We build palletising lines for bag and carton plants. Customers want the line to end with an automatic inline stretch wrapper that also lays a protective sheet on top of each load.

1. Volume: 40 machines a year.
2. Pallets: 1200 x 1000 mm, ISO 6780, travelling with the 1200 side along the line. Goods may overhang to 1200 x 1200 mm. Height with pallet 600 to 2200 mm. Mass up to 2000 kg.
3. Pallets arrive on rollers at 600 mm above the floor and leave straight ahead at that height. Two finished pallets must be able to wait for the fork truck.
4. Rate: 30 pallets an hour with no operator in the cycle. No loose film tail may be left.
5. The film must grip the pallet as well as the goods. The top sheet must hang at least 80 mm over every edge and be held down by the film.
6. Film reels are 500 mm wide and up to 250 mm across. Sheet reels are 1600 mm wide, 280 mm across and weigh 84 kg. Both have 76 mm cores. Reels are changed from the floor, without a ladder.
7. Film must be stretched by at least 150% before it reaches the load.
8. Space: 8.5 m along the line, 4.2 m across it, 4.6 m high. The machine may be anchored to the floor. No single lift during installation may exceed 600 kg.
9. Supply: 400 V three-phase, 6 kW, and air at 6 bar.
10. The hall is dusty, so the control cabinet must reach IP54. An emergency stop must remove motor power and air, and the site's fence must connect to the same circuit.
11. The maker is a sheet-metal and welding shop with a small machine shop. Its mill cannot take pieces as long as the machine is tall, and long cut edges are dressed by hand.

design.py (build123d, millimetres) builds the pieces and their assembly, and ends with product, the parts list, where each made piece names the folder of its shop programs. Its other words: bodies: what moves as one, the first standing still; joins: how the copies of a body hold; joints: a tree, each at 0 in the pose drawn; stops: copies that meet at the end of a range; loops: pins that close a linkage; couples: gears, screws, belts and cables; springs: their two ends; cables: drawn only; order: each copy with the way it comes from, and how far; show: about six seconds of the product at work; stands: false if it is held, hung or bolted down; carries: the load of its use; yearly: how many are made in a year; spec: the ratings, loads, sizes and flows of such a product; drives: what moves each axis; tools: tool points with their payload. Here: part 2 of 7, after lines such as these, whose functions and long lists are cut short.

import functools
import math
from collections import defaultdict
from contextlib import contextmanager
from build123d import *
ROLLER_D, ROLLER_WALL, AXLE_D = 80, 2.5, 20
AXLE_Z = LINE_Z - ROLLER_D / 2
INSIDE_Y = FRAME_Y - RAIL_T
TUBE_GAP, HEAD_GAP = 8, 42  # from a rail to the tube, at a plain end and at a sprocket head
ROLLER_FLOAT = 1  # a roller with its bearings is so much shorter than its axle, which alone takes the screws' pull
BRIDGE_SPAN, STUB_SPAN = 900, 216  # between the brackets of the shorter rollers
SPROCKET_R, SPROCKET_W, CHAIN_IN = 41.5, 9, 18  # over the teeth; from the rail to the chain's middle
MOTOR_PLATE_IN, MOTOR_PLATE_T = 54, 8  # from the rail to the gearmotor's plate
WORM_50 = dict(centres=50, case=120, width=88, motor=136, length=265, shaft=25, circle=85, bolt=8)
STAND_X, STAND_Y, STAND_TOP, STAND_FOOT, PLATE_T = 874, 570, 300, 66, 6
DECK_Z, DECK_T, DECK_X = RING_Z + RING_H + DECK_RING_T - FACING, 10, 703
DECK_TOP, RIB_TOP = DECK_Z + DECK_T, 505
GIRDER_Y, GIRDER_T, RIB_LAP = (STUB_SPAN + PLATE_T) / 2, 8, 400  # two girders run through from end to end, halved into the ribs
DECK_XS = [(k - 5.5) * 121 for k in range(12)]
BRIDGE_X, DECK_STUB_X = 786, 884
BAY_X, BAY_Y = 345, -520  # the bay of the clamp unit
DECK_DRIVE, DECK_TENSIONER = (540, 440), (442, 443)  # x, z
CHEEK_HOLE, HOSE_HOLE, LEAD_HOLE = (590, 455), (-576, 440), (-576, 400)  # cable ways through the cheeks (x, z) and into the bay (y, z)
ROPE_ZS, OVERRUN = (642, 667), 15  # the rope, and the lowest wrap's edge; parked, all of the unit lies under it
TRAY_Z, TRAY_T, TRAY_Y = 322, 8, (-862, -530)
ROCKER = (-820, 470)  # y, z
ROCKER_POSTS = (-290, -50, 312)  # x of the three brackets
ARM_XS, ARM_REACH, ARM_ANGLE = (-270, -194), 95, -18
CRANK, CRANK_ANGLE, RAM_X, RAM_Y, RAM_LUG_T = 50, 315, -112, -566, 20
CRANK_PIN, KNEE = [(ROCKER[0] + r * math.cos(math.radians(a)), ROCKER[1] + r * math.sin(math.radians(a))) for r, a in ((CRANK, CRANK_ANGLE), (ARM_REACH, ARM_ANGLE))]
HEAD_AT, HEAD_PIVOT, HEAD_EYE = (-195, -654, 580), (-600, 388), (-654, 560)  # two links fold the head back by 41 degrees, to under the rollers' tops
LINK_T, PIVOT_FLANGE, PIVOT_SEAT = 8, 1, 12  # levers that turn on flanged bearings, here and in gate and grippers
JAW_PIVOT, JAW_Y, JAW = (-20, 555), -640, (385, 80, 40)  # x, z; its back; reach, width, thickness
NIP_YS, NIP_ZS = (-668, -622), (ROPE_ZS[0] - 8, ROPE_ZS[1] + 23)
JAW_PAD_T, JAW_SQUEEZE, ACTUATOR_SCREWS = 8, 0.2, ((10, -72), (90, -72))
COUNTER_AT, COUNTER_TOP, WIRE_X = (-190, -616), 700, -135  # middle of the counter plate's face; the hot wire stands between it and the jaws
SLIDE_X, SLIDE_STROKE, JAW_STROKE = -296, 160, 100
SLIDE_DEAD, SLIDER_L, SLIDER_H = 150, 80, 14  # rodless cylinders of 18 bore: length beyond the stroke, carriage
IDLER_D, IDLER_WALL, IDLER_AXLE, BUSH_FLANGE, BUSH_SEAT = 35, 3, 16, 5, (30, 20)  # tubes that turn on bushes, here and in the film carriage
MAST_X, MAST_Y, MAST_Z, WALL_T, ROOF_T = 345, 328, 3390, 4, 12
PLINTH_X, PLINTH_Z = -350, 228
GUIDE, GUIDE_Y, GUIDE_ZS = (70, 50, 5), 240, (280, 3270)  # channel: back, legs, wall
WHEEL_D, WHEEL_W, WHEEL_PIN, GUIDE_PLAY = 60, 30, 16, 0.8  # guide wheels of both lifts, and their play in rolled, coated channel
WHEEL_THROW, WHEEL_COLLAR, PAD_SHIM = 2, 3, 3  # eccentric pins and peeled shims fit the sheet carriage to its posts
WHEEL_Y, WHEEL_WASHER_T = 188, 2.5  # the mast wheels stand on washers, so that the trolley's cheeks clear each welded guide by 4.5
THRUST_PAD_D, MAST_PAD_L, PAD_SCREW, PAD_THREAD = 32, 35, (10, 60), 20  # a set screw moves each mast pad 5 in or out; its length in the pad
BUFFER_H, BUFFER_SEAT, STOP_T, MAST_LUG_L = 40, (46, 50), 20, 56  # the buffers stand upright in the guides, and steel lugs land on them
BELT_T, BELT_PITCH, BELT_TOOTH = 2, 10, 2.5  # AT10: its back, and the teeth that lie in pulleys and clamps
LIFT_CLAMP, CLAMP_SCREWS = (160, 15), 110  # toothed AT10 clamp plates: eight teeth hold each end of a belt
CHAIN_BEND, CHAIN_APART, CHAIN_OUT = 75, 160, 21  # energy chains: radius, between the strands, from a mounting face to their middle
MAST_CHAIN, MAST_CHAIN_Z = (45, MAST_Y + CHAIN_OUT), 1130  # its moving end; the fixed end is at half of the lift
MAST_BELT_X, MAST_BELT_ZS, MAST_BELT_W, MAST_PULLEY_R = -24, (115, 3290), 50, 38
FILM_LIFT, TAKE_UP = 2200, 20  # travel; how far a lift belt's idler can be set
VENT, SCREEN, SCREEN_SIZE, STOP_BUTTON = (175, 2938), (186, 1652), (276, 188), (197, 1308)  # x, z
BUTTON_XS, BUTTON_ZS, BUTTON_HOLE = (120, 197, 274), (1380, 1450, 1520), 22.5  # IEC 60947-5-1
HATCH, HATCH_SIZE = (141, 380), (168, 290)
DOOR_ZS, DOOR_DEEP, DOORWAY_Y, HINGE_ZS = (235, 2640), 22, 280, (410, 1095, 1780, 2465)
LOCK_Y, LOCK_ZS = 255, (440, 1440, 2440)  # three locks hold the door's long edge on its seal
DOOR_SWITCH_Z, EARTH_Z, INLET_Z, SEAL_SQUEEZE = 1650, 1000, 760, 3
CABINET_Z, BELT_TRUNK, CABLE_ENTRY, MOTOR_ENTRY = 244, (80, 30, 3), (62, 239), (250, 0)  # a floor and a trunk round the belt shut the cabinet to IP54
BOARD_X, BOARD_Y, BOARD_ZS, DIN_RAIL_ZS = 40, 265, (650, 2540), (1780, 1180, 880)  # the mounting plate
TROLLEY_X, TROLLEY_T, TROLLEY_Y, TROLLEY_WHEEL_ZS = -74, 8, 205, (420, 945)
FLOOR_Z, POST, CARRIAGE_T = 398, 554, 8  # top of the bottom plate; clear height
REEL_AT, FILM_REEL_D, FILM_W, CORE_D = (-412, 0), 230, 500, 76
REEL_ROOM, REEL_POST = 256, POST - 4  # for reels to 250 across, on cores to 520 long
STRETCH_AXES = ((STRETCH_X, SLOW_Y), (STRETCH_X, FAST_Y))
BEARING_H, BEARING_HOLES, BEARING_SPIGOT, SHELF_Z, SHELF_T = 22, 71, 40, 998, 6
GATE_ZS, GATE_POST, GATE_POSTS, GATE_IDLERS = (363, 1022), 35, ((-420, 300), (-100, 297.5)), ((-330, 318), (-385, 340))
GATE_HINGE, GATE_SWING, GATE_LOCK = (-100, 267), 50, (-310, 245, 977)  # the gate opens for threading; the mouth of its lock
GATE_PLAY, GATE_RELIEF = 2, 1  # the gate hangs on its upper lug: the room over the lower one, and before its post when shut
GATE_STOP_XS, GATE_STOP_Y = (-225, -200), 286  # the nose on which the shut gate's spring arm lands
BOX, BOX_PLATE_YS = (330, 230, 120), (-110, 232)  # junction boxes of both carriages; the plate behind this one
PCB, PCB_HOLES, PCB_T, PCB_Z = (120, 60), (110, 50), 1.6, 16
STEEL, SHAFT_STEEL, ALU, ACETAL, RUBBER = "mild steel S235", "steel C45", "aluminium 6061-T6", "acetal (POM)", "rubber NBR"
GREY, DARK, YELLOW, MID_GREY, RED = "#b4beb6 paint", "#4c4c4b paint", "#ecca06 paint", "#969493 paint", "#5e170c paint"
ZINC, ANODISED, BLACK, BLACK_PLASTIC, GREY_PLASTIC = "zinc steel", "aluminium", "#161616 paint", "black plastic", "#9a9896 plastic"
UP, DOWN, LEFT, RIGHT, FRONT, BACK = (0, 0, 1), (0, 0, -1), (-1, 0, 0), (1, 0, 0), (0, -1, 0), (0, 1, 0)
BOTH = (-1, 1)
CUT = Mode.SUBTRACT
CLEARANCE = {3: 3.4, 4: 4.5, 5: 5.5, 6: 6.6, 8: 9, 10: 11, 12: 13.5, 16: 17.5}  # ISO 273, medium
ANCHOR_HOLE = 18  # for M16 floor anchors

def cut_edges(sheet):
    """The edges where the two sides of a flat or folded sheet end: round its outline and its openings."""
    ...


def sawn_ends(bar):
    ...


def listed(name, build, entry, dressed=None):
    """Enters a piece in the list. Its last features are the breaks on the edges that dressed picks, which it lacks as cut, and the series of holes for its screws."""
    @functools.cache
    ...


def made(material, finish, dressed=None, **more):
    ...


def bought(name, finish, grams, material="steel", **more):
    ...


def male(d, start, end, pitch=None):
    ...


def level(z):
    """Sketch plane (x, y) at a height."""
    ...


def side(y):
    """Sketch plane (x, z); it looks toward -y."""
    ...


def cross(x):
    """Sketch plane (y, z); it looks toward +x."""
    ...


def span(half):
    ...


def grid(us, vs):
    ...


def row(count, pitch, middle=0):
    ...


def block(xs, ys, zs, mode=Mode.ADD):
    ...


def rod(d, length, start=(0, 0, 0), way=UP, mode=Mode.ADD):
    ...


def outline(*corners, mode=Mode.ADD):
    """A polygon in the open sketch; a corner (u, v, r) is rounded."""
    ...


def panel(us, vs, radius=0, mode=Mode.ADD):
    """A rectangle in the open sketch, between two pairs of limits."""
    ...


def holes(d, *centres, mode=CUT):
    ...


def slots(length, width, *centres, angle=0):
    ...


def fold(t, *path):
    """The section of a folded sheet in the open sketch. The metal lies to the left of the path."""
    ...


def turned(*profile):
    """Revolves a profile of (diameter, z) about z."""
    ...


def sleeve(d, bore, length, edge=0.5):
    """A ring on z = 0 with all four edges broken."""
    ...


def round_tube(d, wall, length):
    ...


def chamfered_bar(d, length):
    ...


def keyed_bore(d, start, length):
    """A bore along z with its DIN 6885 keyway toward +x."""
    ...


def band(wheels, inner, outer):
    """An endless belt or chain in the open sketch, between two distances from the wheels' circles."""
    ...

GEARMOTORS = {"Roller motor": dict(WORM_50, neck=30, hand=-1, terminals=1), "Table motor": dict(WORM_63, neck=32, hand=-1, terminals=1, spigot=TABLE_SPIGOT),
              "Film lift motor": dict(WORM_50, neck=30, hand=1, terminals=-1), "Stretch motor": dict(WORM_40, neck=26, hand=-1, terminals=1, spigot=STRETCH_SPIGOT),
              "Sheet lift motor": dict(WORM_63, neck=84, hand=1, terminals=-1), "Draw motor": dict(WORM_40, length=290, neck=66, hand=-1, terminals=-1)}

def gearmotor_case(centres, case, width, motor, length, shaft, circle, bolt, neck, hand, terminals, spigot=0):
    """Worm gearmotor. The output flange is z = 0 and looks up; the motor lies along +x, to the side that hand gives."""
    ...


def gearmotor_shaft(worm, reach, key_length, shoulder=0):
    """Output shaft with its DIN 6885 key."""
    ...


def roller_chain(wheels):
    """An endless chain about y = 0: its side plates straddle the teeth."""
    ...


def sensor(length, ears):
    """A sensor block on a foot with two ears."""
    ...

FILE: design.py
@made(STEEL, GREY, dressed=cut_edges)
def make_bay_wall():
    with BuildPart() as wall:
        with BuildSketch(side(0)):
            panel(span(BAY_X), (DECK_TOP, 585))
        extrude(amount=PLATE_T)
    return wall.part


@made(STEEL, GREY)
def make_deck_rib():
    with BuildPart() as rib:
        with BuildSketch(cross(0)):
            panel((-INSIDE_Y, 400), (DECK_TOP, RIB_TOP))
            holes(60, *grid(row(4, 220, -80), [440]))
            holes(24, HOSE_HOLE, LEAD_HOLE)
            for y in span(GIRDER_Y):
                panel((y - GIRDER_T / 2 - 0.2, y + GIRDER_T / 2 + 0.2), (RIB_LAP, RIB_TOP), mode=CUT)
        extrude(amount=PLATE_T / 2, both=True)
    return rib.part


@made(STEEL, GREY)
def make_deck_gusset():  # carries the chain side back to the slewing ring
    root = GIRDER_Y + GIRDER_T / 2
    with BuildPart() as gusset:
        with BuildSketch(cross(0)):
            outline((root, DECK_TOP), (INSIDE_Y, DECK_TOP), (INSIDE_Y, 440), (330, 470, 20), (root, 470))
        extrude(amount=TRAY_T / 2, both=True)
    return gusset.part


@made(STEEL, GREY, dressed=cut_edges)
def make_deck_end():
    with BuildPart() as end:
        with BuildSketch(cross(0)):
            outline((-INSIDE_Y, RIB_TOP), (-INSIDE_Y, 460), (90 - INSIDE_Y, DECK_TOP), (INSIDE_Y - 90, DECK_TOP), (INSIDE_Y, 460), (INSIDE_Y, RIB_TOP))
        extrude(amount=PLATE_T / 2, both=True)
    return end.part


@made(STEEL, GREY)
def make_bridge_bracket():
    root = DECK_X - BRIDGE_X
    with BuildPart() as bracket:
        with BuildSketch(side(0)):
            outline((root, 390), (-40, 390, 10), (27, 470, 20), (27, 585, 20), (-27, 585, 20), (-27, 495, 10), (root, 495))
        extrude(amount=PLATE_T)
    return bracket.part


@made(STEEL, GREY)
def make_stub_bracket():
    root = DECK_X - DECK_STUB_X
    with BuildPart() as bracket:
        with BuildSketch(side(0)):
            outline((root, 380), (27, 450, 20), (27, 585, 20), (-40, 585, 20), (-40, 495, 10), (root, 495))
        extrude(amount=PLATE_T)
    return bracket.part


@made(STEEL, GREY)
def make_deck_motor_plate():
    with BuildPart() as plate:
        with BuildSketch(side(0)):
            outline((-65, DECK_TOP - DECK_DRIVE[1]), (65, DECK_TOP - DECK_DRIVE[1]), (65, 60, 15), (-65, 60, 15))
            slots(130, 32, (0, 49), angle=90)
        extrude(amount=MOTOR_PLATE_T)
    return plate.part


@made(STEEL, GREY, dressed=cut_edges)
def make_deck_chain_hood():
    with BuildPart() as hood:
        with BuildSketch(cross(0)):
            fold(3, (3, 571), (3, 636), (-44, 636))
        extrude(amount=DECK_X, both=True)
    return hood.part


@made(STEEL, GREY)
def make_deck_chain_keeper():
    return plain_plate(PLATE_T, 25, 2 * DECK_X, 0)


@bought("roller chain 10B-1, 188 links", "blackened steel", 2900)
def make_deck_chain():
    return roller_chain([(DECK_XS[-1], AXLE_Z, SPROCKET_R), (DECK_XS[0], AXLE_Z, SPROCKET_R), (*DECK_TENSIONER, -SPROCKET_R - 4.05), (*DECK_DRIVE, SPROCKET_R)])


@made(STEEL, ZINC, dressed=sawn_ends)
def make_bay_tube():
    return round_tube(ROLLER_D, ROLLER_WALL, INSIDE_Y - BAY_Y - HEAD_GAP - TUBE_GAP - ROLLER_FLOAT)


@made(STEEL, ZINC)
def make_bay_axle():
    return chamfered_bar(AXLE_D, INSIDE_Y - BAY_Y)


@made(STEEL, ZINC, dressed=sawn_ends)
def make_bridge_tube():
    return round_tube(ROLLER_D, ROLLER_WALL, BRIDGE_SPAN - 2 * TUBE_GAP - ROLLER_FLOAT)


@made(STEEL, ZINC)
def make_bridge_axle():
    return chamfered_bar(AXLE_D, BRIDGE_SPAN)


@bought("valve island, four 5/2 solenoid valves 24 V 1 W, with fieldbus plug and 16 sensor inputs", "#c3c7c4 plastic", 900, "aluminium")
def make_valve_island():
    with BuildPart() as island:
        block(span(70), span(35), (0, 24))
        for x in row(4, 24):
            block((x - 10, x + 10), span(32), (24, 60))
        for s in BOTH:
            block((s * 52, s * 70), span(35), (24, 66))
    return island.part


VALVE_COVER = [(-215, 0), (-215, -30), (-85, -68), (78, -68), (78, 0)]  # its plan, from the island's middle


@made(STEEL, GREY, dressed=cut_edges)
def make_valve_cover():
    with BuildPart() as cover:
        with BuildSketch():
            fold(2, *VALVE_COVER)
        extrude(amount=52, both=True)
    return cover.part


@made(STEEL, GREY, dressed=cut_edges)
def make_valve_cover_top():
    with BuildPart() as top:
        with BuildSketch():
            outline(VALVE_COVER[0], *[(*corner, 4.5) for corner in VALVE_COVER[1:-1]], VALVE_COVER[-1])
        extrude(amount=2)
    return top.part


# ================================================================ clamp unit
@made(STEEL, MID_GREY, dressed=cut_edges)
def make_clamp_tray():
    with BuildPart() as tray:
        with BuildSketch():
            outline((-BAY_X, TRAY_Y[1]), (-BAY_X, TRAY_Y[0], 70), (BAY_X, TRAY_Y[0], 25), (BAY_X, TRAY_Y[1]))
        extrude(amount=-TRAY_T)
    return tray.part


@made(STEEL, MID_GREY)
def make_tray_hanger():
    with BuildPart() as hanger:
        with BuildSketch(cross(0)):
            outline((-680, TRAY_Z), (TRAY_Y[1], TRAY_Z), (TRAY_Y[1], 500, 5), (-622, 500, 10))
            holes(24, HOSE_HOLE, LEAD_HOLE)
        extrude(amount=TRAY_T / 2, both=True)
    return hanger.part


def rocker_bracket(bore):
    foot = TRAY_Z - ROCKER[1]
    with BuildPart() as bracket:
        with BuildSketch(cross(0)):
            outline((-24, foot), (105, foot), (105, -85, 15), (14, 24, 16), (-24, 24, 16))
            holes(bore, (0, 0))
        extrude(amount=TRAY_T)
    return bracket.part


@made(STEEL, MID_GREY)
def make_left_rocker_bracket():
    return rocker_bracket(CLEARANCE[8])


@made(STEEL, MID_GREY)
def make_right_rocker_bracket():
    return rocker_bracket(IDLER_AXLE + 0.4)


@made(STEEL, GREY)
def make_rocker_post():
    foot = TRAY_Z - ROCKER[1]
    with BuildPart() as post:
        with BuildSketch(cross(0)):
            outline((-26, foot), (26, foot), (26, 26, 20), (-26, 26, 20))
            holes(IDLER_AXLE + 0.4, (0, 0))
        extrude(amount=TRAY_T)
    return post.part


@made(STEEL, MID_GREY)
def make_ram_lug():  # carries the cylinder's eye, and the head post's pivot
    foot = TRAY_Z - CRANK_PIN[1]
    with BuildPart() as lug:
        with BuildSketch(cross(0)):
            outline((-50, foot), (22, foot), (16, 16, 12), (-16, 16, 12), (-16, -33, 4), (-50, -33, 10))
        extrude(amount=-RAM_LUG_T)
    return lug.part


@made(STEEL, MID_GREY)
def make_actuator_plate():
    with BuildPart() as plate:
        with BuildSketch(side(0)):
            outline((-26, TRAY_Z - JAW_PIVOT[1]), (110, TRAY_Z - JAW_PIVOT[1]), (110, -20, 10), (-26, -20, 10))
        extrude(amount=-TRAY_T)
    return plate.part


@made(STEEL, ZINC)
def make_rocker_axle():
    return round_tube(IDLER_AXLE, 0, ROCKER_POSTS[2] - ROCKER_POSTS[0] + 4)


def idler_tube(between):
    """Both ends are bored for a bush."""
    length = between - 2 * BUSH_FLANGE
    with BuildPart() as tube:
        add(round_tube(IDLER_D, IDLER_WALL, length))
        rod(*BUSH_SEAT, mode=CUT)
        rod(*BUSH_SEAT, (0, 0, length), DOWN, CUT)
    return tube.part


@made(STEEL, MID_GREY)
def make_rocker_tube():
    return idler_tube(ROCKER_POSTS[1] - ROCKER_POSTS[0] - TRAY_T)


@made(ALU, ANODISED)
def make_tail_roller():
    return idler_tube(ROCKER_POSTS[2] - ROCKER_POSTS[1] - TRAY_T)


@made(ACETAL, GREY_PLASTIC)
def make_flanged_bush():
    seat, bore, end = BUSH_SEAT[0] + 0.09, IDLER_AXLE + 0.2, BUSH_FLANGE + 18
    with BuildPart() as bush:
        turned((bore + 1, 0.3), (IDLER_D + 2, 0.3), (IDLER_D + 3, 0.8), (IDLER_D + 3, BUSH_FLANGE), (seat, BUSH_FLANGE), (seat, end - 1.5), (seat - 1, end),
               (bore + 1, end), (bore, end - 0.5), (bore, 0.8))
    return bush.part


def rocker_lever(reach):
    """Along x from the rocker's tube."""
    with BuildPart() as lever:
        with BuildSketch():
            outline((0, -22), (reach + 14, -12, 10), (reach + 14, 12, 10), (0, 22))
            Circle(28)
            Circle(IDLER_D / 2 + 0.1, mode=CUT)
        extrude(amount=TRAY_T)
    return lever.part


@made(STEEL, MID_GREY)
def make_cutter_arm():
    return rocker_lever(ARM_REACH)


@made(STEEL, MID_GREY)
def make_cutter_crank():
    return rocker_lever(CRANK)


@made(STEEL, MID_GREY)
def make_cutter_link():
    """Along x from the knee."""
    with BuildPart() as link:
        with BuildSketch():
            panel((-12, math.dist(KNEE, HEAD_EYE) + 12), span(12), 11)
        extrude(amount=LINK_T)
    return link.part


@made(STEEL, GREY)
def make_head_post():
    y, top = HEAD_AT[1] - HEAD_PIVOT[0], HEAD_AT[2] - HEAD_PIVOT[1]
    with BuildPart() as post:
        with BuildSketch(cross(0)):
            outline((-14, -15, 12), (20, -15, 12), (y + 18, top), (y - 18, top), (y - 18, top - 34, 20))
            holes(18, (HEAD_EYE[0] - HEAD_PIVOT[0], HEAD_EYE[1] - HEAD_PIVOT[1]))  # a link's pin and its key pass here
        extrude(amount=-LINK_T)
    return post.part


@made(STEEL, GREY)
def make_head_lug():
    top = HEAD_AT[2] - HEAD_EYE[1]
    with BuildPart() as lug:
        with BuildSketch(cross(0)):
            outline((-13, -13, 10), (13, -13, 10), (13, top), (-13, top))
        extrude(amount=TRAY_T)
    return lug.part


@bought("flanged plain bearing 10 x 12 x 9, polymer", "#5c5c5a plastic", 1, "PA6")
def make_pivot_bearing():
    seat, end = PIVOT_SEAT + 0.04, PIVOT_FLANGE + LINK_T
    with BuildPart() as bearing:
        turned((10.06, 0), (18, 0), (18, PIVOT_FLANGE), (seat, PIVOT_FLANGE), (seat, end - 0.8), (seat - 0.6, end), (10.06, end))
    return bearing.part


HEAD_LEAD = (28, 0)  # where the head's cable leaves its underside


@made(STEEL, GREY)
def make_cutter_shelf():
    with BuildPart() as shelf:
        with BuildSketch():
            RectangleRounded(150, 40, 4)
            holes(10, HEAD_LEAD)
        extrude(amount=PLATE_T)
    return shelf.part


@bought("film cutting and welding head: hot wire and impulse pad, 24 V 120 W, with thermostat and thermal fuse", "#b9c0ba plastic", 600, "aluminium")
def make_sealing_head():
    """The pad welds the load's tail to the wraps on the counter plate; the wire, in its bow, parts the rope between pad and jaws."""
    pad, wire, face = COUNTER_AT[0] - HEAD_AT[0], WIRE_X - HEAD_AT[0], COUNTER_AT[1] - HEAD_AT[1]
    low, high = [z - HEAD_AT[2] - PLATE_T for z in ROPE_ZS]
    with BuildPart() as head:
        with BuildSketch():
            RectangleRounded(140, 36, 8)
        extrude(amount=16)
        block((pad - 14, pad + 14), (0, 18), (16, high))
        block((pad - 30, pad + 30), (10, face), (low - 6, high + 6))
        block((wire - 5, wire + 5), (-6, 4), (0, high + 25))
        for z in low - 30, high + 22:
            rod(5, face + 2, (wire, 2, z), BACK)
        rod(2, high - low + 52, (wire, face + 2, low - 30))
    return head.part


def end_switches(xs, ys, zs):
    """The two magnetic switches on an air drive, which report its ends."""
    for z in zs:
        block(xs, ys, (z - 11, z + 11))


RAM = "air cylinder 40 x 75 with rear eye, rod eye and two end sensors, 6 bar"


@bought(RAM, BLACK, 950, "aluminium")
def make_cutter_cylinder():
    """Along z from its rear eye, whose pin lies along x."""
    with BuildPart() as barrel:
        with BuildSketch(level(22)):
            RectangleRounded(50, 50, 8)
        extrude(amount=165)
        block(span(7.8), span(11), (-11, 22))
        end_switches((8, 14), (-28, -25), (75, 150))
        rod(16.1, 140, (0, 0, 47), mode=CUT)
        rod(10.1, 20, (-10, 0, 0), RIGHT, CUT)
    return barrel.part


@bought(RAM, "chrome", 300)
def make_cutter_cylinder_rod():
    reach = RAM_Y - CRANK_PIN[0]
    with BuildPart() as piston:
        rod(16, 160, (0, 0, reach - 170))
        block(span(7.8), span(11), (reach - 30, reach + 11))
        rod(10.1, 20, (-10, 0, reach), RIGHT, CUT)
    return piston.part


def shoulder_screw(d, shoulder, thread, length, head, high):
    """ISO 7379; z = 0 is the end of the shoulder, and the thread points down."""
    with BuildPart() as screw:
        turned((0, -length), (thread - 1.5, -length), (thread, 0.75 - length), (thread, 0), (d, 0), (d, shoulder), (head, shoulder), (head, shoulder + high), (0, shoulder + high))
        with BuildSketch(level(shoulder + high)):
            RegularPolygon(d / 4, 6, major_radius=False)
        extrude(amount=-high / 2, mode=CUT)
    return screw.part


@bought("shoulder screw ISO 7379 10 x 16, M8", "blackened steel", 25, threads=male(8, 0, -13))
def make_eye_pin():
    return shoulder_screw(10, 16, 8, 13, 16, 7)


ROTARY = "rotary air actuator, rack and pinion, bore 50, 90 degrees, with two end sensors, 6 bar, 20 N m"


@bought(ROTARY, BLACK, 2600, "aluminium")
def make_clamp_actuator():
    """z is its axis, and z = 0 its back."""
    with BuildPart() as case:
        with BuildSketch():
            outline((-24, 24, 10), (-24, -100, 6), (215, -100, 6), (215, -45, 6), (24, -45), (24, 24, 10))
        extrude(amount=75)
        end_switches((150, 156), (-45, -42), (20, 55))
        rod(24.1, 40, (0, 0, 35), mode=CUT)
        for x, y in ACTUATOR_SCREWS:
            rod(11, 4, (x, y, 75), DOWN, CUT)
    return case.part


@bought(ROTARY, "steel", 300)
def make_clamp_actuator_flange():
    with BuildPart() as flange:
        turned((0, 36), (24, 36), (24, 75.1), (36, 75.1), (36, 95), (0, 95))
    return flange.part


@made(ALU, "#aaa4a4 paint")
def make_swing_jaw():
    """x = y = 0 is on its pivot, at its back. Its tip rises outside the rope, and the slanted back edge leads the rope into the nip."""
    (reach, width, thick), wing = JAW, NIP_YS[1] - JAW_Y
    with BuildPart() as jaw:
        with BuildSketch(level(-thick / 2)):
            outline((-16, 0, 2), (-16, -30, 2), (22, -30, 14), (62, -width, 40), (reach, -width, 10), (reach, 0, 10),
                    (260, 0, 40), (170, wing, 40), (50, wing, 10), (28, 0, 14))
        extrude(amount=thick)
    return jaw.part


@made(STEEL, GREY)
def make_fixed_jaw():
    """The swing jaw's anvil. It sinks under the film while the load is wrapped."""
    (front, back), foot, top = NIP_YS, TRAY_Z + JAW_STROKE + (SLIDE_DEAD - SLIDER_L) / 2, NIP_ZS[1] + 5
    with BuildPart() as jaw:
        with BuildSketch(cross(0)):
            outline((back - 29, foot), (back, foot), (back, top, 12), (front, top, 12), (front, 575, 20), (back - 29, 550, 20))
        extrude(amount=-20)
    return jaw.part


@made(RUBBER, "grey rubber")
def make_jaw_pad():
    with BuildPart() as pad:
        with BuildSketch(cross(0)):
            panel((NIP_YS[0] + 2, NIP_YS[1] - 2), NIP_ZS, 10)
        extrude(amount=JAW_PAD_T)
    return pad.part


def rodless_barrel(stroke):
    """Along z; its guide rail stands on y = 0, between the end caps."""
    length, cap = stroke + SLIDE_DEAD, (SLIDE_DEAD - SLIDER_L) / 2
    with BuildPart() as barrel:
        block(span(18), (-30, 0), (0, length))
        block(span(5), (0, 6), (0, length))
        for z in 0, length - cap:
            block(span(18), (0, 8), (z, z + cap))
        end_switches((-20, -18), (-18, -12), row(2, stroke, length / 2))
    return barrel.part


def rodless_slider(stroke):
    """At the top of its stroke."""
    zs = row(2, SLIDER_L, stroke + SLIDE_DEAD / 2)
    with BuildPart() as slider:
        block(span(17), (0.1, SLIDER_H), zs)
        block(span(5.1), (0, 6.1), zs, CUT)
    return slider.part


RODLESS = "rodless air cylinder 18 x {} with ball guide and two end sensors, 6 bar"
AIR_SLIDE, JAW_SLIDE = RODLESS.format(SLIDE_STROKE), RODLESS.format(JAW_STROKE)


@bought(AIR_SLIDE, ANODISED, 1000, "aluminium")
def make_counter_slide():
    return rodless_barrel(SLIDE_STROKE)


@bought(AIR_SLIDE, ANODISED, 200, "aluminium")
def make_counter_slider():
    return rodless_slider(SLIDE_STROKE)


@bought(JAW_SLIDE, ANODISED, 800, "aluminium")
def make_jaw_slide():
    return rodless_barrel(JAW_STROKE)


@bought(JAW_SLIDE, ANODISED, 200, "aluminium")
def make_jaw_slider():
    return rodless_slider(JAW_STROKE)


@made(STEEL, RED)
def make_counter_plate():
    """Its foot reaches sideways to the slide; its other lower corner is cut back, and sinks past the head post's pin."""
    heel, (low, high) = SLIDE_X - COUNTER_AT[0] - 19, row(2, 44, TRAY_Z + SLIDE_STROKE + SLIDE_DEAD / 2)
    with BuildPart() as plate:
        with BuildSketch(side(0)):
            outline((heel, low, 4), (15, low, 8), (37, high, 8), (37, COUNTER_TOP, 8), (-37, COUNTER_TOP, 8), (-37, high, 12), (heel, high, 4))
        extrude(amount=-TRAY_T)
    return plate.part


# ================================================================ the load
PALLET, CARTON, LAYERS = (1200, 1000, 144), (600, 400, 162), 6  # ISO 6780


@bought("wooden block pallet 1200 x 1000", "mahogany", 28000, "pine", prop=True)
def make_pallet():
    length, width, height = PALLET
    with BuildPart() as pallet:
        for y in row(3, width / 2 - 55):
            block(span(length / 2), (y - 55, y + 55), (0, 22))
            for x in row(3, length / 2 - 55):
                block((x - 55, x + 55), (y - 55, y + 55), (22, height - 22))
        for x in row(3, length / 2 - 55):
            block((x - 55, x + 55), span(width / 2), (0, 22))
            block((x - 55, x + 55), span(width / 2), (height - 36, height - 18))
        for y in row(7, (width - 110) / 6):
            block(span(length / 2), (y - 55, y + 55), (height - 18, height))
    return pallet.part


@bought("stack of 30 cartons 600 x 400 x 162", "#dd9468 paint", 300000, "card", prop=True)
def make_cartons():
    long, short, high = CARTON
    course = [(x, (short - PALLET[1]) / 2, long, short) for x in row(2, long)] + [(x, (PALLET[1] - long) / 2, short, long) for x in row(3, short)]
    with BuildPart() as stack:
        block(span(PALLET[0] / 2 - 20), span(PALLET[1] / 2 - 20), (0, LAYERS * high - 20))
        for layer in range(LAYERS):
            with BuildSketch(level(layer * high)):
                for x, y, along, across in course:
                    with Locations((x, y if layer % 2 else -y)):
                        Rectangle(along - 6, across - 6)
            extrude(amount=high - 3)
    return stack.part


# ================================================================ belts, pulleys and guide wheels
def toothed_rim(radius, width, start):
    """The rim of an AT10 pulley with its two flanges, from z = start."""
    with BuildSketch(level(start + 1.5)) as rim:
        Circle(radius)
        with PolarLocations(radius, round(2 * math.pi * radius / BELT_PITCH)):
            Rectangle(4.6, 5, mode=CUT)
    extrude(rim.sketch, amount=width + 1)
    for z in start, start + width + 2.5:
        rod(2 * radius + 5, 1.5, (0, 0, z))


def drive_pulley(radius, width, bore):
    """z = 0 is the middle of the belt; the hub lies below."""
    with BuildPart() as pulley:
        toothed_rim(radius, width, -width / 2 - 2)
        rod(bore + 22, 14, (0, 0, -width / 2 - 2), DOWN)
        keyed_bore(bore, -width / 2 - 16, width + 18)
    return pulley.part


def idler_wheel(radius, width, middle):
    with BuildPart() as wheel:
        toothed_rim(radius, width, middle - width / 2 - 2)
        rod(24.1, middle + width, mode=CUT)
        rod(32.1, 10.2, (0, 0, middle - 5.1), mode=CUT)
    return wheel.part


def idler_hub(middle, length):
    with BuildPart() as hub:
        rod(24, length)
        rod(32, 10, (0, 0, middle - 5))
    return hub.part


def toothed_belt(apart, radius, width):
    """Two pulleys on the x axis, the first at the origin."""
    with BuildPart() as belt:
        with BuildSketch():
            band([(0, 0, radius), (apart, 0, radius)], 0, BELT_T)
        extrude(amount=width / 2, both=True)
    return belt.part


def clamp_plate(width, length, t):
    """Along y, with the AT10 profile in its face z = 0."""
    with BuildPart() as plate:
        block(span(width / 2), span(length / 2), (0, t))
        with BuildSketch(cross(0)):
            with Locations(*grid(row(length // BELT_PITCH, BELT_PITCH), [0])):
                Trapezoid(7.5, BELT_TOOTH, 65, align=(Align.CENTER, Align.MIN))
        extrude(amount=width / 2, both=True, mode=CUT)
    return plate.part


def plain_plate(length, width, t, corner=2):
    with BuildPart() as plate:
        with BuildSketch():
            panel(span(length / 2), span(width / 2), corner)
        extrude(amount=t)
    return plate.part


def channel(back, legs, wall, length):
    """Along z, with its back on y = 0."""
    with BuildPart() as bar:
        with BuildSketch():
            panel(span(back / 2), (0, legs))
            panel(span(back / 2 - wall), (wall, legs), mode=CUT)
        extrude(amount=length)
    return bar.part


@made(ACETAL, BLACK_PLASTIC)
def make_guide_wheel():
    with BuildPart() as wheel:
        sleeve(WHEEL_D - GUIDE_PLAY, WHEEL_PIN + 0.2, WHEEL_W - 0.6, 1)
    return wheel.part


@bought("shoulder screw ISO 7379 16 x 30, M12", "blackened steel", 90, threads=male(12, 0, -18))
def make_wheel_pin():
    return shoulder_screw(WHEEL_PIN, WHEEL_W, 12, 18, 24, 11)


ECCENTRIC = "acetal track roller 59 x 30 on an eccentric stud M12, throw 2"


@bought(ECCENTRIC, BLACK_PLASTIC, 105, ACETAL)
def make_eccentric_wheel():
    with BuildPart() as wheel:
        with Locations((WHEEL_THROW, 0, WHEEL_COLLAR + 0.3)):
            add(make_guide_wheel())
    return wheel.part


@bought(ECCENTRIC, "blackened steel", 100, threads=male(12, 0, -22))
def make_eccentric_pin():
    with BuildPart() as pin:
        turned((0, -22), (10.5, -22), (12, -21.25), (12, 0), (0, 0))
        with BuildSketch():
            RegularPolygon(12, 6, major_radius=False)
        extrude(amount=WHEEL_COLLAR)
        rod(WHEEL_PIN, WHEEL_W, (WHEEL_THROW, 0, WHEEL_COLLAR))
        rod(24, 6, (WHEEL_THROW, 0, WHEEL_COLLAR + WHEEL_W))
    return pin.part


@bought("laminated shim washer 10 x 30 x 3, peeled to fit", "steel", 15)
def make_pad_shim():
    return round_tube(30, 9.9, PAD_SHIM)


make_wheel_washer = listed("Wheel washer", lambda: round_tube(24, 5.5, WHEEL_WASHER_T), {"bought": "ISO7089 M12"})  # 300 HV


def thrust_pad(length, *inside):
    d = THRUST_PAD_D
    with BuildPart() as pad:
        turned((d - 1, 0), (d, 0.5), (d, length - 2), (d - 4, length), *inside)
    return pad.part


@made(ACETAL, BLACK_PLASTIC)
def make_mast_thrust_pad():
    return thrust_pad(MAST_PAD_L, (0, MAST_PAD_L), (0, 0))


# ================================================================ mast
INNER_Y = MAST_Y - WALL_T


def mast_side(s):
    """A side wall with its part of the plinth and its foot; y = 0 is its outside."""
    with BuildSketch(cross(PLINTH_X)) as section:
        fold(WALL_T, *[(0, MAST_Z - ROOF_T), (0, WALL_T), (s * 66, WALL_T)][::-s])
    extrude(section.sketch, amount=MAST_X - PLINTH_X)
    block((PLINTH_X, 0), span(WALL_T), (PLINTH_Z, MAST_Z), CUT)
    for x in PLINTH_X + 40, MAST_X - 40:
        rod(ANCHOR_HOLE, WALL_T, (x, s * 38, 0), mode=CUT)
    for x, z in grid((-170, 222), (78, 168)):
        rod(CLEARANCE[8], WALL_T, (x, 0, z), (0, -s, 0), CUT)


def vent_slots(centre):
    """Three rings of slots between four spokes, in the open sketch."""
    with Locations(centre):
        for radius in 76, 52, 28:
            Circle(radius)
            Circle(radius - 11, mode=CUT)
        for angle in 45, 135:
            Rectangle(160, 10, rotation=angle, mode=CUT)

@made(STEEL, GREY, dressed=cut_edges)
def make_mast_panel_side():
    with BuildPart() as wall:
        mast_side(-1)
        with BuildSketch(side(0)):
            vent_slots(VENT)
            with Locations(SCREEN):
                Rectangle(SCREEN_SIZE[0] - 44, SCREEN_SIZE[1] - 24)
            with Locations(HATCH):
                RectangleRounded(HATCH_SIZE[0] - 44, HATCH_SIZE[1] - 44, 12)
            with Locations(STOP_BUTTON, *grid(BUTTON_XS, BUTTON_ZS)):
                Circle(BUTTON_HOLE / 2)
        extrude(amount=-WALL_T, mode=CUT)
    return wall.part


MAIN_SWITCH, GLANDS = (260, 1480), grid(row(3, 36, 62), row(3, 50, 100))  # x, z on the far side
LOOP_HOLE = (MAST_CHAIN[0] + CHAIN_APART, 2500)  # where the carriage's cable leaves that side


@made(STEEL, GREY, dressed=cut_edges)
def make_mast_line_side():
    with BuildPart() as wall:
        mast_side(1)
        with BuildSketch(side(0)):
            vent_slots((VENT[0], INLET_Z))
            with Locations(MAIN_SWITCH, LOOP_HOLE, *GLANDS):
                Circle(BUTTON_HOLE / 2)
        extrude(amount=WALL_T, mode=CUT)
    return wall.part


FACE_SLOT = (-106, 3108)  # y, z
LIMIT_Y, LIMIT_ZS, SENSOR_HOLE_Y = 140, (560, 560 + FILM_LIFT), 105  # the lift's limit sensors, clear of the pads' screws


@made(STEEL, GREY)
def make_mast_face():
    with BuildPart() as wall:
        with BuildSketch(cross(0)):
            panel(span(INNER_Y), (PLINTH_Z, MAST_Z - ROOF_T))
            panel(span(34), (MAST_BELT_ZS[1] - 50, MAST_BELT_ZS[1] + 58), 4, CUT)
            holes(16, *grid([SENSOR_HOLE_Y], LIMIT_ZS))
            slots(50, 14, FACE_SLOT, angle=90)
            panel((10, 36), (2105, 2140), 3, CUT)
        extrude(amount=WALL_T)
    return wall.part


@made(STEEL, GREY, dressed=cut_edges)
def make_mast_back():
    with BuildPart() as wall:
        with BuildSketch(cross(0)):
            panel(span(INNER_Y), (20, MAST_Z - ROOF_T))
            panel(span(DOORWAY_Y), (DOOR_ZS[0] + 45, DOOR_ZS[1] - 45), 12, CUT)
        extrude(amount=-WALL_T)
    return wall.part


@made(STEEL, GREY)
def make_belt_trunk():  # keeps the belt and its window out of the cabinet
    return channel(*BELT_TRUNK, MAST_Z - ROOF_T - PLINTH_Z)


@made(STEEL, GREY)
def make_slot_cover():
    return plain_plate(34, 70, WALL_T)


@made(STEEL, GREY)
def make_cabinet_floor():
    with BuildPart() as floor:
        with BuildSketch():
            panel((WALL_T, MAST_X - WALL_T), span(INNER_Y))
            panel((WALL_T, WALL_T + BELT_TRUNK[1]), span(BELT_TRUNK[0] / 2 + 0.2), mode=CUT)
            with Locations(CABLE_ENTRY):
                RectangleRounded(96, 56, 4, mode=CUT)
            holes(16, MOTOR_ENTRY)
        extrude(amount=-WALL_T)
    return floor.part


ENTRY_HOLES = grid(row(3, 36), row(3, 16))


@bought("cable entry plate with nine membranes, IP54", BLACK_PLASTIC, 50, "PA6")
def make_cable_entry():
    with BuildPart() as plate:
        with BuildSketch():
            RectangleRounded(110, 90, 6)
            holes(14.4, *ENTRY_HOLES)
        extrude(amount=5)
    return plate.part


@bought("inlet filter 172 mm with mat, IP54", GREY_PLASTIC, 180, "ABS")
def make_inlet_filter():
    with BuildPart() as case:
        add(plain_plate(172, 172, 20, 14))
        rod(156, 14, mode=CUT)
        for x in row(9, 12):
            block((x - 4, x + 4), span(55), (14, 20), CUT)
    return case.part


@made(STEEL, "#dfe6df paint", dressed=cut_edges)
def make_mast_roof():
    return plain_plate(MAST_X, 2 * MAST_Y, ROOF_T)


@made(STEEL, GREY, dressed=cut_edges)
def make_plinth_cover():
    toe = Vector(PLINTH_X + 105, 0, 12)
    slope = (toe - (PLINTH_X, 0, PLINTH_Z)).normalized()
    with BuildPart() as cover:
        with BuildSketch(side(0)):
            fold(WALL_T, (WALL_T, PLINTH_Z), (PLINTH_X, PLINTH_Z), (toe.X, toe.Z))
        extrude(amount=INNER_Y, both=True)
        with BuildSketch(Plane(toe - slope * 130, x_dir=BACK, z_dir=slope.cross(Vector(BACK)))):
            with Locations(*grid(row(6, 100), [0])):
                Circle(24)
        extrude(amount=2 * WALL_T, both=True, mode=CUT)
        strand = MAST_BELT_X - MAST_PULLEY_R
        block((strand - 10, strand + 7), span(32), (PLINTH_Z - WALL_T, PLINTH_Z), CUT)
    return cover.part


@made(STEEL, "#a9a8a6 paint", dressed=sawn_ends)
def make_mast_guide():
    return channel(*GUIDE, GUIDE_ZS[1] - GUIDE_ZS[0])


@made(STEEL, GREY)
def make_face_rib():
    return plain_plate(8, 16, GUIDE_ZS[1] - GUIDE_ZS[0], 0)


@made(STEEL, GREY)
def make_pulley_bracket():
    with BuildPart() as bracket:
        with BuildSketch(side(0)):
            outline((0, -40), (0, 88), (-8, 88), (-48, 8, 15), (-48, -26, 15))
            slots(CLEARANCE[10] + TAKE_UP, CLEARANCE[10], (MAST_BELT_X, 0), angle=90)
        extrude(amount=PLATE_T / 2, both=True)
    return bracket.part


@made(STEEL, GREY)
def make_jack_lug():  # carries the screw that tensions a lift belt
    return plain_plate(40, 30, 12, 0)


LIFT_MOTOR_Y, LIFT_WING_X = 60, -90  # the gearmotor's flange; the folded wing that keeps its pulley square under the belt's pull


@made(STEEL, GREY, dressed=cut_edges)
def make_lift_motor_plate():
    top, wall = PLINTH_Z - WALL_T - MAST_BELT_ZS[0], -INNER_Y - LIFT_MOTOR_Y
    with BuildPart() as plate:
        with BuildSketch(level(-62)):
            fold(MOTOR_PLATE_T, (-60, 0), (LIFT_WING_X, 0), (LIFT_WING_X, wall))
        extrude(amount=top + 62)
        with BuildSketch(cross(LIFT_WING_X)):
            outline((-60, -62), (wall, -62), (wall, top - 50))
        extrude(amount=MOTOR_PLATE_T, mode=CUT)
        with BuildSketch(side(0)):
            outline((-60, top), (-60, -62), (62, -62, 15), (62, 60, 15), (WALL_T - MAST_BELT_X, top))
            holes(40, (0, 0))
        extrude(amount=MOTOR_PLATE_T)
    return plate.part


@bought("lifting eye bolt DIN 580 M12", "blackened steel", 180, threads=male(12, 0, -20))
def make_lifting_eye():
    with BuildPart() as eye:
        turned((0, -20), (12, -20), (12, 0), (30, 0), (26, 10), (0, 10))
        with Locations(Pos(0, 0, 29) * Rot(90, 0, 0)):
            Torus(21, 5)
    return eye.part


@bought("rubber buffer 40 x 40 with stud M8", "black rubber", 90, "rubber", threads=male(8, 0, -14))
def make_buffer():
    with BuildPart() as buffer:
        turned((0, -14), (8, -14), (8, 0), (40, 0), (40, 36), (32, 40), (0, 40))
    return buffer.part


@made(STEEL, ZINC)
def make_buffer_seat():
    return plain_plate(*BUFFER_SEAT, STOP_T)


@made(STEEL, DARK)
def make_mast_stop_lug():
    return plain_plate(40, MAST_LUG_L, STOP_T, 0)


@bought("end bracket of an energy chain 26 x 26 inside, R75, 1400 long", BLACK_PLASTIC, 45, "PA6")
def make_energy_chain_end():  # the chain runs along y
    with BuildPart() as end:
        block(span(34), span(12), (0, 5))
        block(span(16), span(30), (0, CHAIN_OUT + 16))
        block(span(13), span(30), (CHAIN_OUT - 13, CHAIN_OUT + 13), CUT)
    return end.part


FILM_LIFT_MOTOR = "worm gear motor with brake and encoder, size 50, 400 V 0.37 kW, 60:1, 23 rpm, 88 N m"
MAST_IDLER = "idler pulley AT10 z24 x 50 with sealed ball bearings on its axle"


@bought(FILM_LIFT_MOTOR, BLACK, 11500, "aluminium")
def make_film_lift_motor():
    return gearmotor_case(**GEARMOTORS["Film lift motor"])


@bought(FILM_LIFT_MOTOR, "steel", 1000)
def make_film_lift_motor_shaft():
    return gearmotor_shaft(WORM_50, 88, 60)


@bought("toothed pulley AT10 z24 x 50, bore 25 H7 with keyway", ANODISED, 620, "aluminium")
def make_mast_pulley():
    return drive_pulley(MAST_PULLEY_R, MAST_BELT_W, 25)


@bought(MAST_IDLER, ZINC, 500)
def make_mast_idler_hub():
    return idler_hub(70, 140)


@bought(MAST_IDLER, ANODISED, 560, "aluminium")
def make_mast_idler():
    return idler_wheel(MAST_PULLEY_R, MAST_BELT_W, 70)


@bought("toothed belt AT10 x 50 x 6590, steel cords", "#3c3a38 plastic", 1900, "TPU")
def make_mast_belt():
    return toothed_belt(MAST_BELT_ZS[1] - MAST_BELT_ZS[0], MAST_PULLEY_R, MAST_BELT_W)


# ================================================================ cabinet and controls
@made(STEEL, GREY, dressed=cut_edges)
def make_cabinet_door():
    with BuildPart() as door:
        with BuildSketch(level(DOOR_ZS[0])):
            fold(2, (0, -MAST_Y), (DOOR_DEEP, -MAST_Y), (DOOR_DEEP, MAST_Y), (0, MAST_Y))
        extrude(amount=DOOR_ZS[1] - DOOR_ZS[0])
        for z in LOCK_ZS:
            rod(BUTTON_HOLE, DOOR_DEEP, (0, LOCK_Y, z), RIGHT, CUT)
    return door.part


@made(STEEL, GREY)
def make_door_end():  # shuts the door's top and bottom against fingers
    with BuildPart() as strip:
        with BuildSketch():
            outline((1, 2 - MAST_Y), (DOOR_DEEP - 2, 2 - MAST_Y, 3), (DOOR_DEEP - 2, MAST_Y - 2, 3), (1, MAST_Y - 2))
        extrude(amount=2)
    return strip.part


@bought("self-adhesive hollow EPDM door seal 10 x 23, 6 m", "black rubber", 250, "rubber")
def make_door_seal():  # at its free height; the shut door squeezes it on the mast
    with BuildPart() as seal:
        with BuildSketch(cross(-SEAL_SQUEEZE)):
            for inset, mode in (12, Mode.ADD), (22, CUT):
                panel(span(MAST_Y - inset), (DOOR_ZS[0] + inset, DOOR_ZS[1] - inset), 32 - inset, mode)
        extrude(amount=DOOR_DEEP - 2 + SEAL_SQUEEZE)
    return seal.part


@made(STEEL, GREY)
def make_service_hatch():
    return plain_plate(*HATCH_SIZE, 2, 20)


HINGE = "cabinet hinge 66 mm, black die-cast"
LOCK_NAME = "quarter-turn cabinet lock with cam and spring detent, its wing locked by a key"


@bought(HINGE, BLACK, 60, "zinc")
def make_hinge_frame_leaf():
    with BuildPart() as leaf:
        block((-24, -8.5), (3, 10), span(33))
        for z in -33, 16:
            rod(16, 17, (0, 0, z))
            block((-10, 0), (3, 8), (z, z + 17))
        rod(6, 66, (0, 0, -33))
    return leaf.part


@bought(HINGE, BLACK, 50, "zinc")
def make_hinge_door_leaf():
    with BuildPart() as leaf:
        block((8.5, 22), (3, 10), span(33))
        rod(16, 31.6, (0, 0, -15.8))
        block((0, 10), (3, 8), span(15.8))
        rod(6.1, 66, (0, 0, -33), mode=CUT)
    return leaf.part


PANEL_THREAD = male(22, 0, -14, 1.5)


def panel_device(*head, depth=42):
    """Body of a device for a 22.5 hole; z = 0 is the panel's face."""
    turned((0, -depth), (19, -depth), (19, -14), (22, -14), (22, 0), *head)


@bought("ring nut M22 x 1.5", BLACK_PLASTIC, 5, "PA6", threads=[{"male": False, "d": 22, "pitch": 1.5, "from": [0, 0, 0], "to": [0, 0, 6]}])
def make_ring_nut():
    with BuildPart() as nut:
        with BuildSketch():
            RegularPolygon(13.5, 6, major_radius=False)
            Circle(11, mode=CUT)
        extrude(amount=6)
    return nut.part


@bought(LOCK_NAME, BLACK, 50, "zinc", threads=list(PANEL_THREAD))
def make_door_lock():
    with BuildPart() as case:
        panel_device((30, 0), (27, 5), (0, 5), depth=25)
        rod(12.1, 30, (0, 0, -25), mode=CUT)
    return case.part


LOCK_GRIP = DOOR_DEEP + WALL_T + 0.4
TONGUE_EDGE, TONGUE_RAMP = 10, 30  # the tongue's leading edge, and the angle at which it draws the door onto its seal


@bought(LOCK_NAME, BLACK, 30, "zinc")
def make_door_lock_wing():
    with BuildPart() as wing:
        rod(12, LOCK_GRIP + 6, (0, 0, -LOCK_GRIP))
        block(span(4), span(4), (-LOCK_GRIP - 3.5, -LOCK_GRIP))
        block(span(16), span(4), (5.1, 24))
        rod(18, 20, (0, 0, 5.1))
        block(span(4), span(1), (10, 26), CUT)
    return wing.part


@made(STEEL, ZINC)
def make_door_lock_tongue():
    with BuildPart() as tongue:
        with BuildSketch():
            panel((-10, 40), span(TONGUE_EDGE), 6)
            Rectangle(8.2, 8.2, mode=CUT)
        extrude(amount=4)
        with BuildSketch(cross(0)):
            outline((TONGUE_EDGE, 0), (TONGUE_EDGE, SEAL_SQUEEZE), (TONGUE_EDGE - SEAL_SQUEEZE / math.tan(math.radians(TONGUE_RAMP)), 0))
        extrude(amount=45, both=True, mode=CUT)
    return tongue.part


@bought("door safety switch, two NC contacts, 24 V, M12 plug", "#d01818 plastic", 70, "PBT-GF30")
def make_door_switch():
    with BuildPart() as switch:
        add(sensor(26, 68))
        block(span(13), (-32, -10), (0, 20))
        block(span(8), (-32, -18), (2 - DOOR_DEEP - WALL_T, 0))
    return switch.part


@bought("serrated lock washer DIN 6798 A 6.4, which bites through the paint", ZINC, 0.4)
def make_earth_lock_washer():
    return round_tube(11, 2.3, 1)


@bought("ring cable lug DIN 46234 6-6 for the earth wire", "copper", 2, "copper")
def make_earth_lug():
    with BuildPart() as lug:
        add(round_tube(11, 2.3, 1))
        block((4, 16), span(3), (0, 1))
        rod(6, 7, (9, 0, 3.5), RIGHT)
    return lug.part


@bought("self-adhesive cable clamp for 5 mm", GREY_PLASTIC, 2, "PA6")
def make_cable_clamp():
    with BuildPart() as clamp:
        block(span(12), span(12), (0, 1))
        block(span(5), span(5), (0, 8))
        rod(5, 24, (-12, 0, 3.6), RIGHT, CUT)
    return clamp.part


def push_button():
    with BuildPart() as button:
        panel_device((30, 0), (30, 6), (25, 7), (24, 11), (0, 12))
    return button.part


@bought("push button switch 22 mm, green, 24 V", "#1d9a28 plastic", 40, "PC", threads=list(PANEL_THREAD))
def make_green_button():
    return push_button()


@bought("push button switch 22 mm, red, 24 V", "#d01818 plastic", 40, "PC", threads=list(PANEL_THREAD))
def make_red_button():
    return push_button()


@bought("selector switch 22 mm, 24 V", BLACK_PLASTIC, 45, "PC", threads=list(PANEL_THREAD))
def make_selector():
    with BuildPart() as switch:
        panel_device((30, 0), (30, 9), (0, 9))
        block(span(4), span(14), (9, 27))
    return switch.part


@bought("emergency stop switch 40 mm, two NC contacts, 24 V", "#e01414 plastic", 80, "PC", threads=list(PANEL_THREAD))
def make_emergency_stop():
    with BuildPart() as button:
        panel_device((28, 0), (28, 22), (42, 24), (42, 32), (30, 38), (0, 40))
    return button.part


@bought("emergency stop backing disc 60 mm", "#ecd400 plastic", 4, "PC")
def make_stop_disc():
    return round_tube(60, 18.75, 1)


@bought("main switch, 3 poles 400 V 25 A, 22 mm mounting", "#d01818 plastic", 150, "PC", threads=list(PANEL_THREAD))
def make_main_switch():
    with BuildPart() as switch:
        panel_device((60, 0), (60, 12), (0, 12), depth=70)
        block(span(6), span(28), (12, 34))
    return switch.part


@bought("cable gland M22 x 1.5", GREY_PLASTIC, 15, "PA6", threads=list(PANEL_THREAD))
def make_cable_gland():
    with BuildPart() as gland:
        turned((15, -14), (22, -14), (22, 0), (29, 0), (29, 10), (22, 16), (15, 16))
    return gland.part


@bought("touch panel 9 inch, 24 V 12 W", "#6d6b6a plastic", 1500, "ABS")
def make_touch_panel():
    width, height = SCREEN_SIZE
    with BuildPart() as screen:
        with BuildSketch():
            RectangleRounded(width, height, 5)
        extrude(amount=14)
        block(span(width / 2 - 18), span(height / 2 - 12), (13, 14), CUT)
        block(span(width / 2 - 38), span(height / 2 - 32), (11, 14), CUT)
        block(span(width / 2 - 23), span(height / 2 - 13), (-45, 0))
    return screen.part


@bought("filter fan 172 mm, IP54, 24 V 12 W", BLACK_PLASTIC, 700, "PBT-GF30")
def make_cabinet_fan():
    with BuildPart() as fan:
        with BuildSketch():
            RectangleRounded(172, 172, 14)
            Circle(78, mode=CUT)
            Circle(32)
            for angle in 0, 60, 120:
                Rectangle(160, 34, rotation=angle)
        extrude(amount=38)
    return fan.part


@made(STEEL, GREY)
def make_mounting_plate():
    with BuildPart() as plate:
        with BuildSketch(cross(0)):
            panel(span(BOARD_Y), BOARD_ZS, 6)
        extrude(amount=WALL_T)
    return plate.part


@made(STEEL, GREY)
def make_plate_boss():
    return round_tube(30, 0, BOARD_X - WALL_T)


@bought("top-hat rail EN 60715 35 x 7.5 x 460", ZINC, 160)
def make_din_rail():
    with BuildPart() as rail:
        with BuildSketch(cross(0)):
            outline((-13.5, 0), (13.5, 0), (13.5, 6.5), (17.5, 6.5), (17.5, 7.5), (12.5, 7.5), (12.5, 1), (-12.5, 1), (-12.5, 7.5), (-17.5, 7.5), (-17.5, 6.5), (-13.5, 6.5))
        extrude(amount=230, both=True)
    return rail.part


def rail_device(width, height, depth):
    """A stepped case with terminals above and below, hooked over a rail to EN 60715."""
    with BuildPart() as case:
        with BuildSketch(cross(0)):
            panel(span(height / 2), (4.5, 0.7 * depth))
            panel(span(0.3 * height), (4.5, depth))
            panel(span(17.55), (6.45, 7.5), mode=CUT)
            panel(span(16.9), (4.5, 7.5), mode=CUT)
        extrude(amount=width / 2, both=True)
        with BuildSketch(level(0.7 * depth)):
            with Locations(*grid(row(int(width // 11), 10), span(0.4 * height))):
                Rectangle(5, 5)
        extrude(amount=-6, mode=CUT)
    return case.part


@bought("frequency inverter 400 V 1.1 kW 3.1 A with safe torque off and brake relay", "#303236 plastic", 1100, "PC-ABS V0")
def make_inverter():
    with BuildPart() as inverter:
        block(span(45), span(75), (0, 140))
        block(span(45), span(92), (0, 4))
        block(span(30), (0, 62), (140, 146))
        for x in row(7, 11):
            block((x - 3, x + 3), span(75), (10, 45), CUT)
    return inverter.part


@bought("PLC controller 24 V 15 W, 40 inputs, 24 outputs, 2 analogue inputs, fieldbus", "#4a5058 plastic", 900, "PC-ABS V0")
def make_plc():
    return rail_device(240, 100, 75)


@bought("power supply 400 V to 24 V 10 A 240 W", ANODISED, 1100, "aluminium")
def make_power_supply():
    return rail_device(70, 125, 125)


@bought("safety relay 24 V, category 3, with instant, 1 s delayed and signal contacts", "#e8c800 plastic", 250, "PC-ABS V0")
def make_safety_relay():
    return rail_device(45, 100, 115)


@bought("contactor 4 poles 400 V 25 A, coil 24 V", GREY_PLASTIC, 450, "PA6 V0")
def make_contactor():
    return rail_device(45, 85, 100)


@bought("circuit breaker (fuse) 3 poles 400 V C20", "white plastic", 350, "PA6 V0")
def make_circuit_breaker():
    return rail_device(54, 90, 76)


@bought("fuse block 24 V, four ways: 4 A, 2 A, 2 A and 6 A", GREY_PLASTIC, 120, "PA6 V0")
def make_fuse_block():
    return rail_device(45, 85, 70)


@bought("solid-state relay 24 V 15 A with heat sink, input 24 V 15 mA", BLACK_PLASTIC, 250, "PA6 V0")
def make_heater_relay():
    return rail_device(36, 85, 100)


@bought("braking resistor 400 ohm 200 W for a 400 V inverter", ANODISED, 450, "aluminium")
def make_braking_resistor():  # one takes up to 740 J at each stop of the table, one the sheet carriage's descent
    with BuildPart() as case:
        block(span(82), span(30), (0, 30))
        block(span(100), span(20), (0, 4))
    return case.part


@bought("terminal block, 60 ways 400 V with earth terminals", GREY_PLASTIC, 700, "PA6 V0")
def make_terminal_strip():
    return rail_device(380, 56, 48)


@bought("slotted wiring duct 40 x 60 x 460", GREY_PLASTIC, 200, "PVC")
def make_wiring_duct():
    with BuildPart() as duct:
        block(span(230), span(20), (0, 60))
        block(span(230), span(18), (2, 60), CUT)
        for x in row(11, 40):
            block((x - 7, x + 7), span(20), (12, 60), CUT)
    return duct.part


@bought("air filter regulator with dump valve 24 V and pressure switch, G1/2", "#5a5f66 plastic", 900, "aluminium")
def make_air_unit():
    with BuildPart() as unit:
        block(span(70), span(20), (0, 4))
        block(span(50), span(28), (4, 60))
        rod(44, 190, (0, -120, 32), BACK)
    return unit.part


ENCLOSURE_SCREWS = grid(span(BOX[0] / 2 - 12), span(BOX[1] / 2 - 12))
BOX_GLAND_YS, BOX_GLAND_Z = row(4, -40), 26  # in one end wall


@bought("enclosure 330 x 230 x 120, IP65, base", "#979593 plastic", 1100, "ABS")
def make_junction_box():
    length, width, depth = BOX
    with BuildPart() as box:
        with BuildSketch():
            RectangleRounded(length, width, 8)
        extrude(amount=depth - 6)
        with BuildSketch(level(4)):
            Rectangle(length - 8, width - 8)
            holes(26, *ENCLOSURE_SCREWS)
        extrude(amount=depth, mode=CUT)
        for x, y in grid(span(PCB_HOLES[0] / 2), span(PCB_HOLES[1] / 2)):
            rod(7, PCB_Z - 4, (x, y, 4))
        block(span(length / 2 - 28), (width / 2 - 1.5, width / 2), (16, depth - 22), CUT)
        for y in BOX_GLAND_YS:
            rod(BUTTON_HOLE, 4, (-length / 2, y, BOX_GLAND_Z), RIGHT, CUT)
    return box.part


@bought("enclosure 330 x 230 x 120, IP65, lid", "#979593 plastic", 450, "ABS")
def make_junction_box_lid():
    return plain_plate(BOX[0], BOX[1], 6, 8)


@made("FR4", "green plastic")
def make_sensor_board():  # fuses the 24 V of a carriage's sensors and shows their states
    return plain_plate(*PCB, PCB_T, 0)


# ================================================================ film carriage
TROLLEY_FRONT = TROLLEY_X - TROLLEY_T
CLAMP_Z, TROLLEY_CHEEK_T, TROLLEY_CHEEK_ZS = 390, 12, (TROLLEY_WHEEL_ZS[0] - 34, TROLLEY_WHEEL_ZS[1] + 34)
TROLLEY_CHEEK_Y = WHEEL_Y - WHEEL_WASHER_T  # its outer face
SHELF_POSTS, SHELF_DOWELS = ((-258, -108), (-264, 130), (-264, 240), (-100, 215)), ((-264, 185), (-105, -100))


def carriage_edge():
    """Of floor and top, from the gate along the trolley. The shut gate lands on the nose; open, its post lies on the flat beyond the knuckle."""
    shut = GATE_POSTS[1][1] - GATE_POST / 2
    knuckle = GATE_HINGE[0] + (shut - GATE_HINGE[1]) * math.tan(math.radians(GATE_SWING / 2))
    wide = shut - (TROLLEY_FRONT - knuckle) * math.tan(math.radians(GATE_SWING))
    nose, relief = [(x, GATE_STOP_Y, 4) for x in GATE_STOP_XS], shut - GATE_RELIEF
    corner = knuckle + GATE_RELIEF / math.tan(math.radians(GATE_SWING))
    return (-325, 255, 6), *nose, (-190, relief, 4), (corner, relief, 20), (TROLLEY_FRONT, wide), (TROLLEY_FRONT, -TROLLEY_Y), (-100, -238, 4)


@made(STEEL, DARK, dressed=cut_edges)
def make_trolley_plate():
    foot = FLOOR_Z - CARRIAGE_T - 8
    with BuildPart() as plate:
        with BuildSketch(cross(0)):
            panel(span(TROLLEY_Y), (foot, 1090), 6)
            panel(span(60), (CLAMP_Z - LIFT_CLAMP[0] / 2, FLOOR_Z), 6)
            for z in foot, 962:
                panel(span(258), (z, z + 20), 3)
            panel(span(120), (470, 900), 40, CUT)
        extrude(amount=-TROLLEY_T)
    return plate.part


@made(STEEL, DARK)
def make_trolley_cheek():
    with BuildPart() as cheek:
        with BuildSketch(side(0)):
            panel((TROLLEY_X, -12), TROLLEY_CHEEK_ZS)
        extrude(amount=TROLLEY_CHEEK_T / 2, both=True)
    return cheek.part


@made(STEEL, DARK)
def make_belt_seat():
    return plain_plate(96, LIFT_CLAMP[0], 10)


@bought("toothed clamp plate AT10 for a belt of 50, 75 x 160 x 15", ANODISED, 430, "aluminium")
def make_belt_clamp():
    return clamp_plate(MAST_BELT_W + 25, *LIFT_CLAMP)


@made(STEEL, GREY, dressed=cut_edges)
def make_box_plate():
    near, far = BOX_PLATE_YS
    with BuildPart() as plate:
        with BuildSketch(cross(0)):
            outline((near, 1090), (far, 1090), (far, 1374, 4), (near, 1374, 4))
        extrude(amount=-4)
    return plate.part


@made(STEEL, GREY)
def make_mast_chain_arm():  # reaches round the mast's corner to the energy chain
    reach = MAST_CHAIN[1] + CHAIN_OUT
    with BuildPart() as arm:
        with BuildSketch():
            fold(WALL_T, (TROLLEY_X, BOX_PLATE_YS[1]), (TROLLEY_X, reach), (MAST_CHAIN[0] + 40, reach))
        extrude(amount=30, both=True)
    return arm.part


@made(STEEL, YELLOW, dressed=cut_edges)
def make_carriage_floor():
    with BuildPart() as plate:
        with BuildSketch():
            outline(*carriage_edge(), (-350, -238, 6), (-428, -152, 10), (-440, 20, 30))
            holes(BEARING_SPIGOT + 0.3, *STRETCH_AXES)
        extrude(amount=-CARRIAGE_T)
    return plate.part


@made(STEEL, YELLOW, dressed=cut_edges)
def make_carriage_top():
    with BuildPart() as plate:
        with BuildSketch():
            outline(*carriage_edge(), (-281, -238, 6), (-404, -117), (-380, 112))
            holes(REEL_ROOM, REEL_AT)
            holes(BEARING_SPIGOT, *STRETCH_AXES)
            slots(70, 18, (-315, -168), angle=-45)
        extrude(amount=CARRIAGE_T)
    return plate.part


@bought("safety bumper switch 110 x 370 x 45, two NC contacts, 24 V", "black rubber", 700, "aluminium")
def make_crush_bumper():  # stops the lift on whatever lies under the carriage
    return plain_plate(110, 370, 45, 15)


@made(STEEL, YELLOW, dressed=cut_edges)
def make_carriage_guard():
    corners = [Vector(-390, -128), Vector(-280, -236), Vector(-102, -236)]
    with BuildPart() as guard:
        with BuildSketch():
            fold(3, *[(c.X, c.Y) for c in corners])
        extrude(amount=POST)
        for a, b in zip(corners, corners[1:]):
            with BuildSketch(Plane((a + b) / 2, x_dir=UP, z_dir=(b - a).cross(Vector(UP)))):
                with Locations(*grid(row(3, 166, POST / 2 - 4), [0])):
                    SlotOverall(126, 72)
            extrude(amount=5, both=True, mode=CUT)
    return guard.part


@made(STEEL, YELLOW, dressed=cut_edges)
def make_carriage_web():
    with BuildPart() as web:
        with BuildSketch():
            fold(3, (-340, -112), (-280, -150), (TROLLEY_FRONT, -130))
        extrude(amount=POST)
    return web.part


@made(STEEL, YELLOW, dressed=cut_edges)
def make_carriage_stile():
    return plain_plate(50, POST, 5, 0)


@made(STEEL, YELLOW, dressed=cut_edges)
def make_upper_gate_bar():
    return gate_bar()


@made(STEEL, YELLOW, dressed=cut_edges)
def make_lower_gate_bar():
    return gate_bar()


def gate_bar():
    with BuildPart() as bar:
        with BuildSketch():
            outline((-442, 278, 4), (-395, 278), (-216, 330, 40), (-125, 281), (-74, 281, 4), (-74, 320, 10), (-96, 404, 10), (-216, 396, 60), (-442, 352, 6))
            slots(70, 16, (-300, 350), angle=15)
            slots(60, 16, (-155, 328), angle=-20)
        extrude(amount=CARRIAGE_T)
    return bar.part
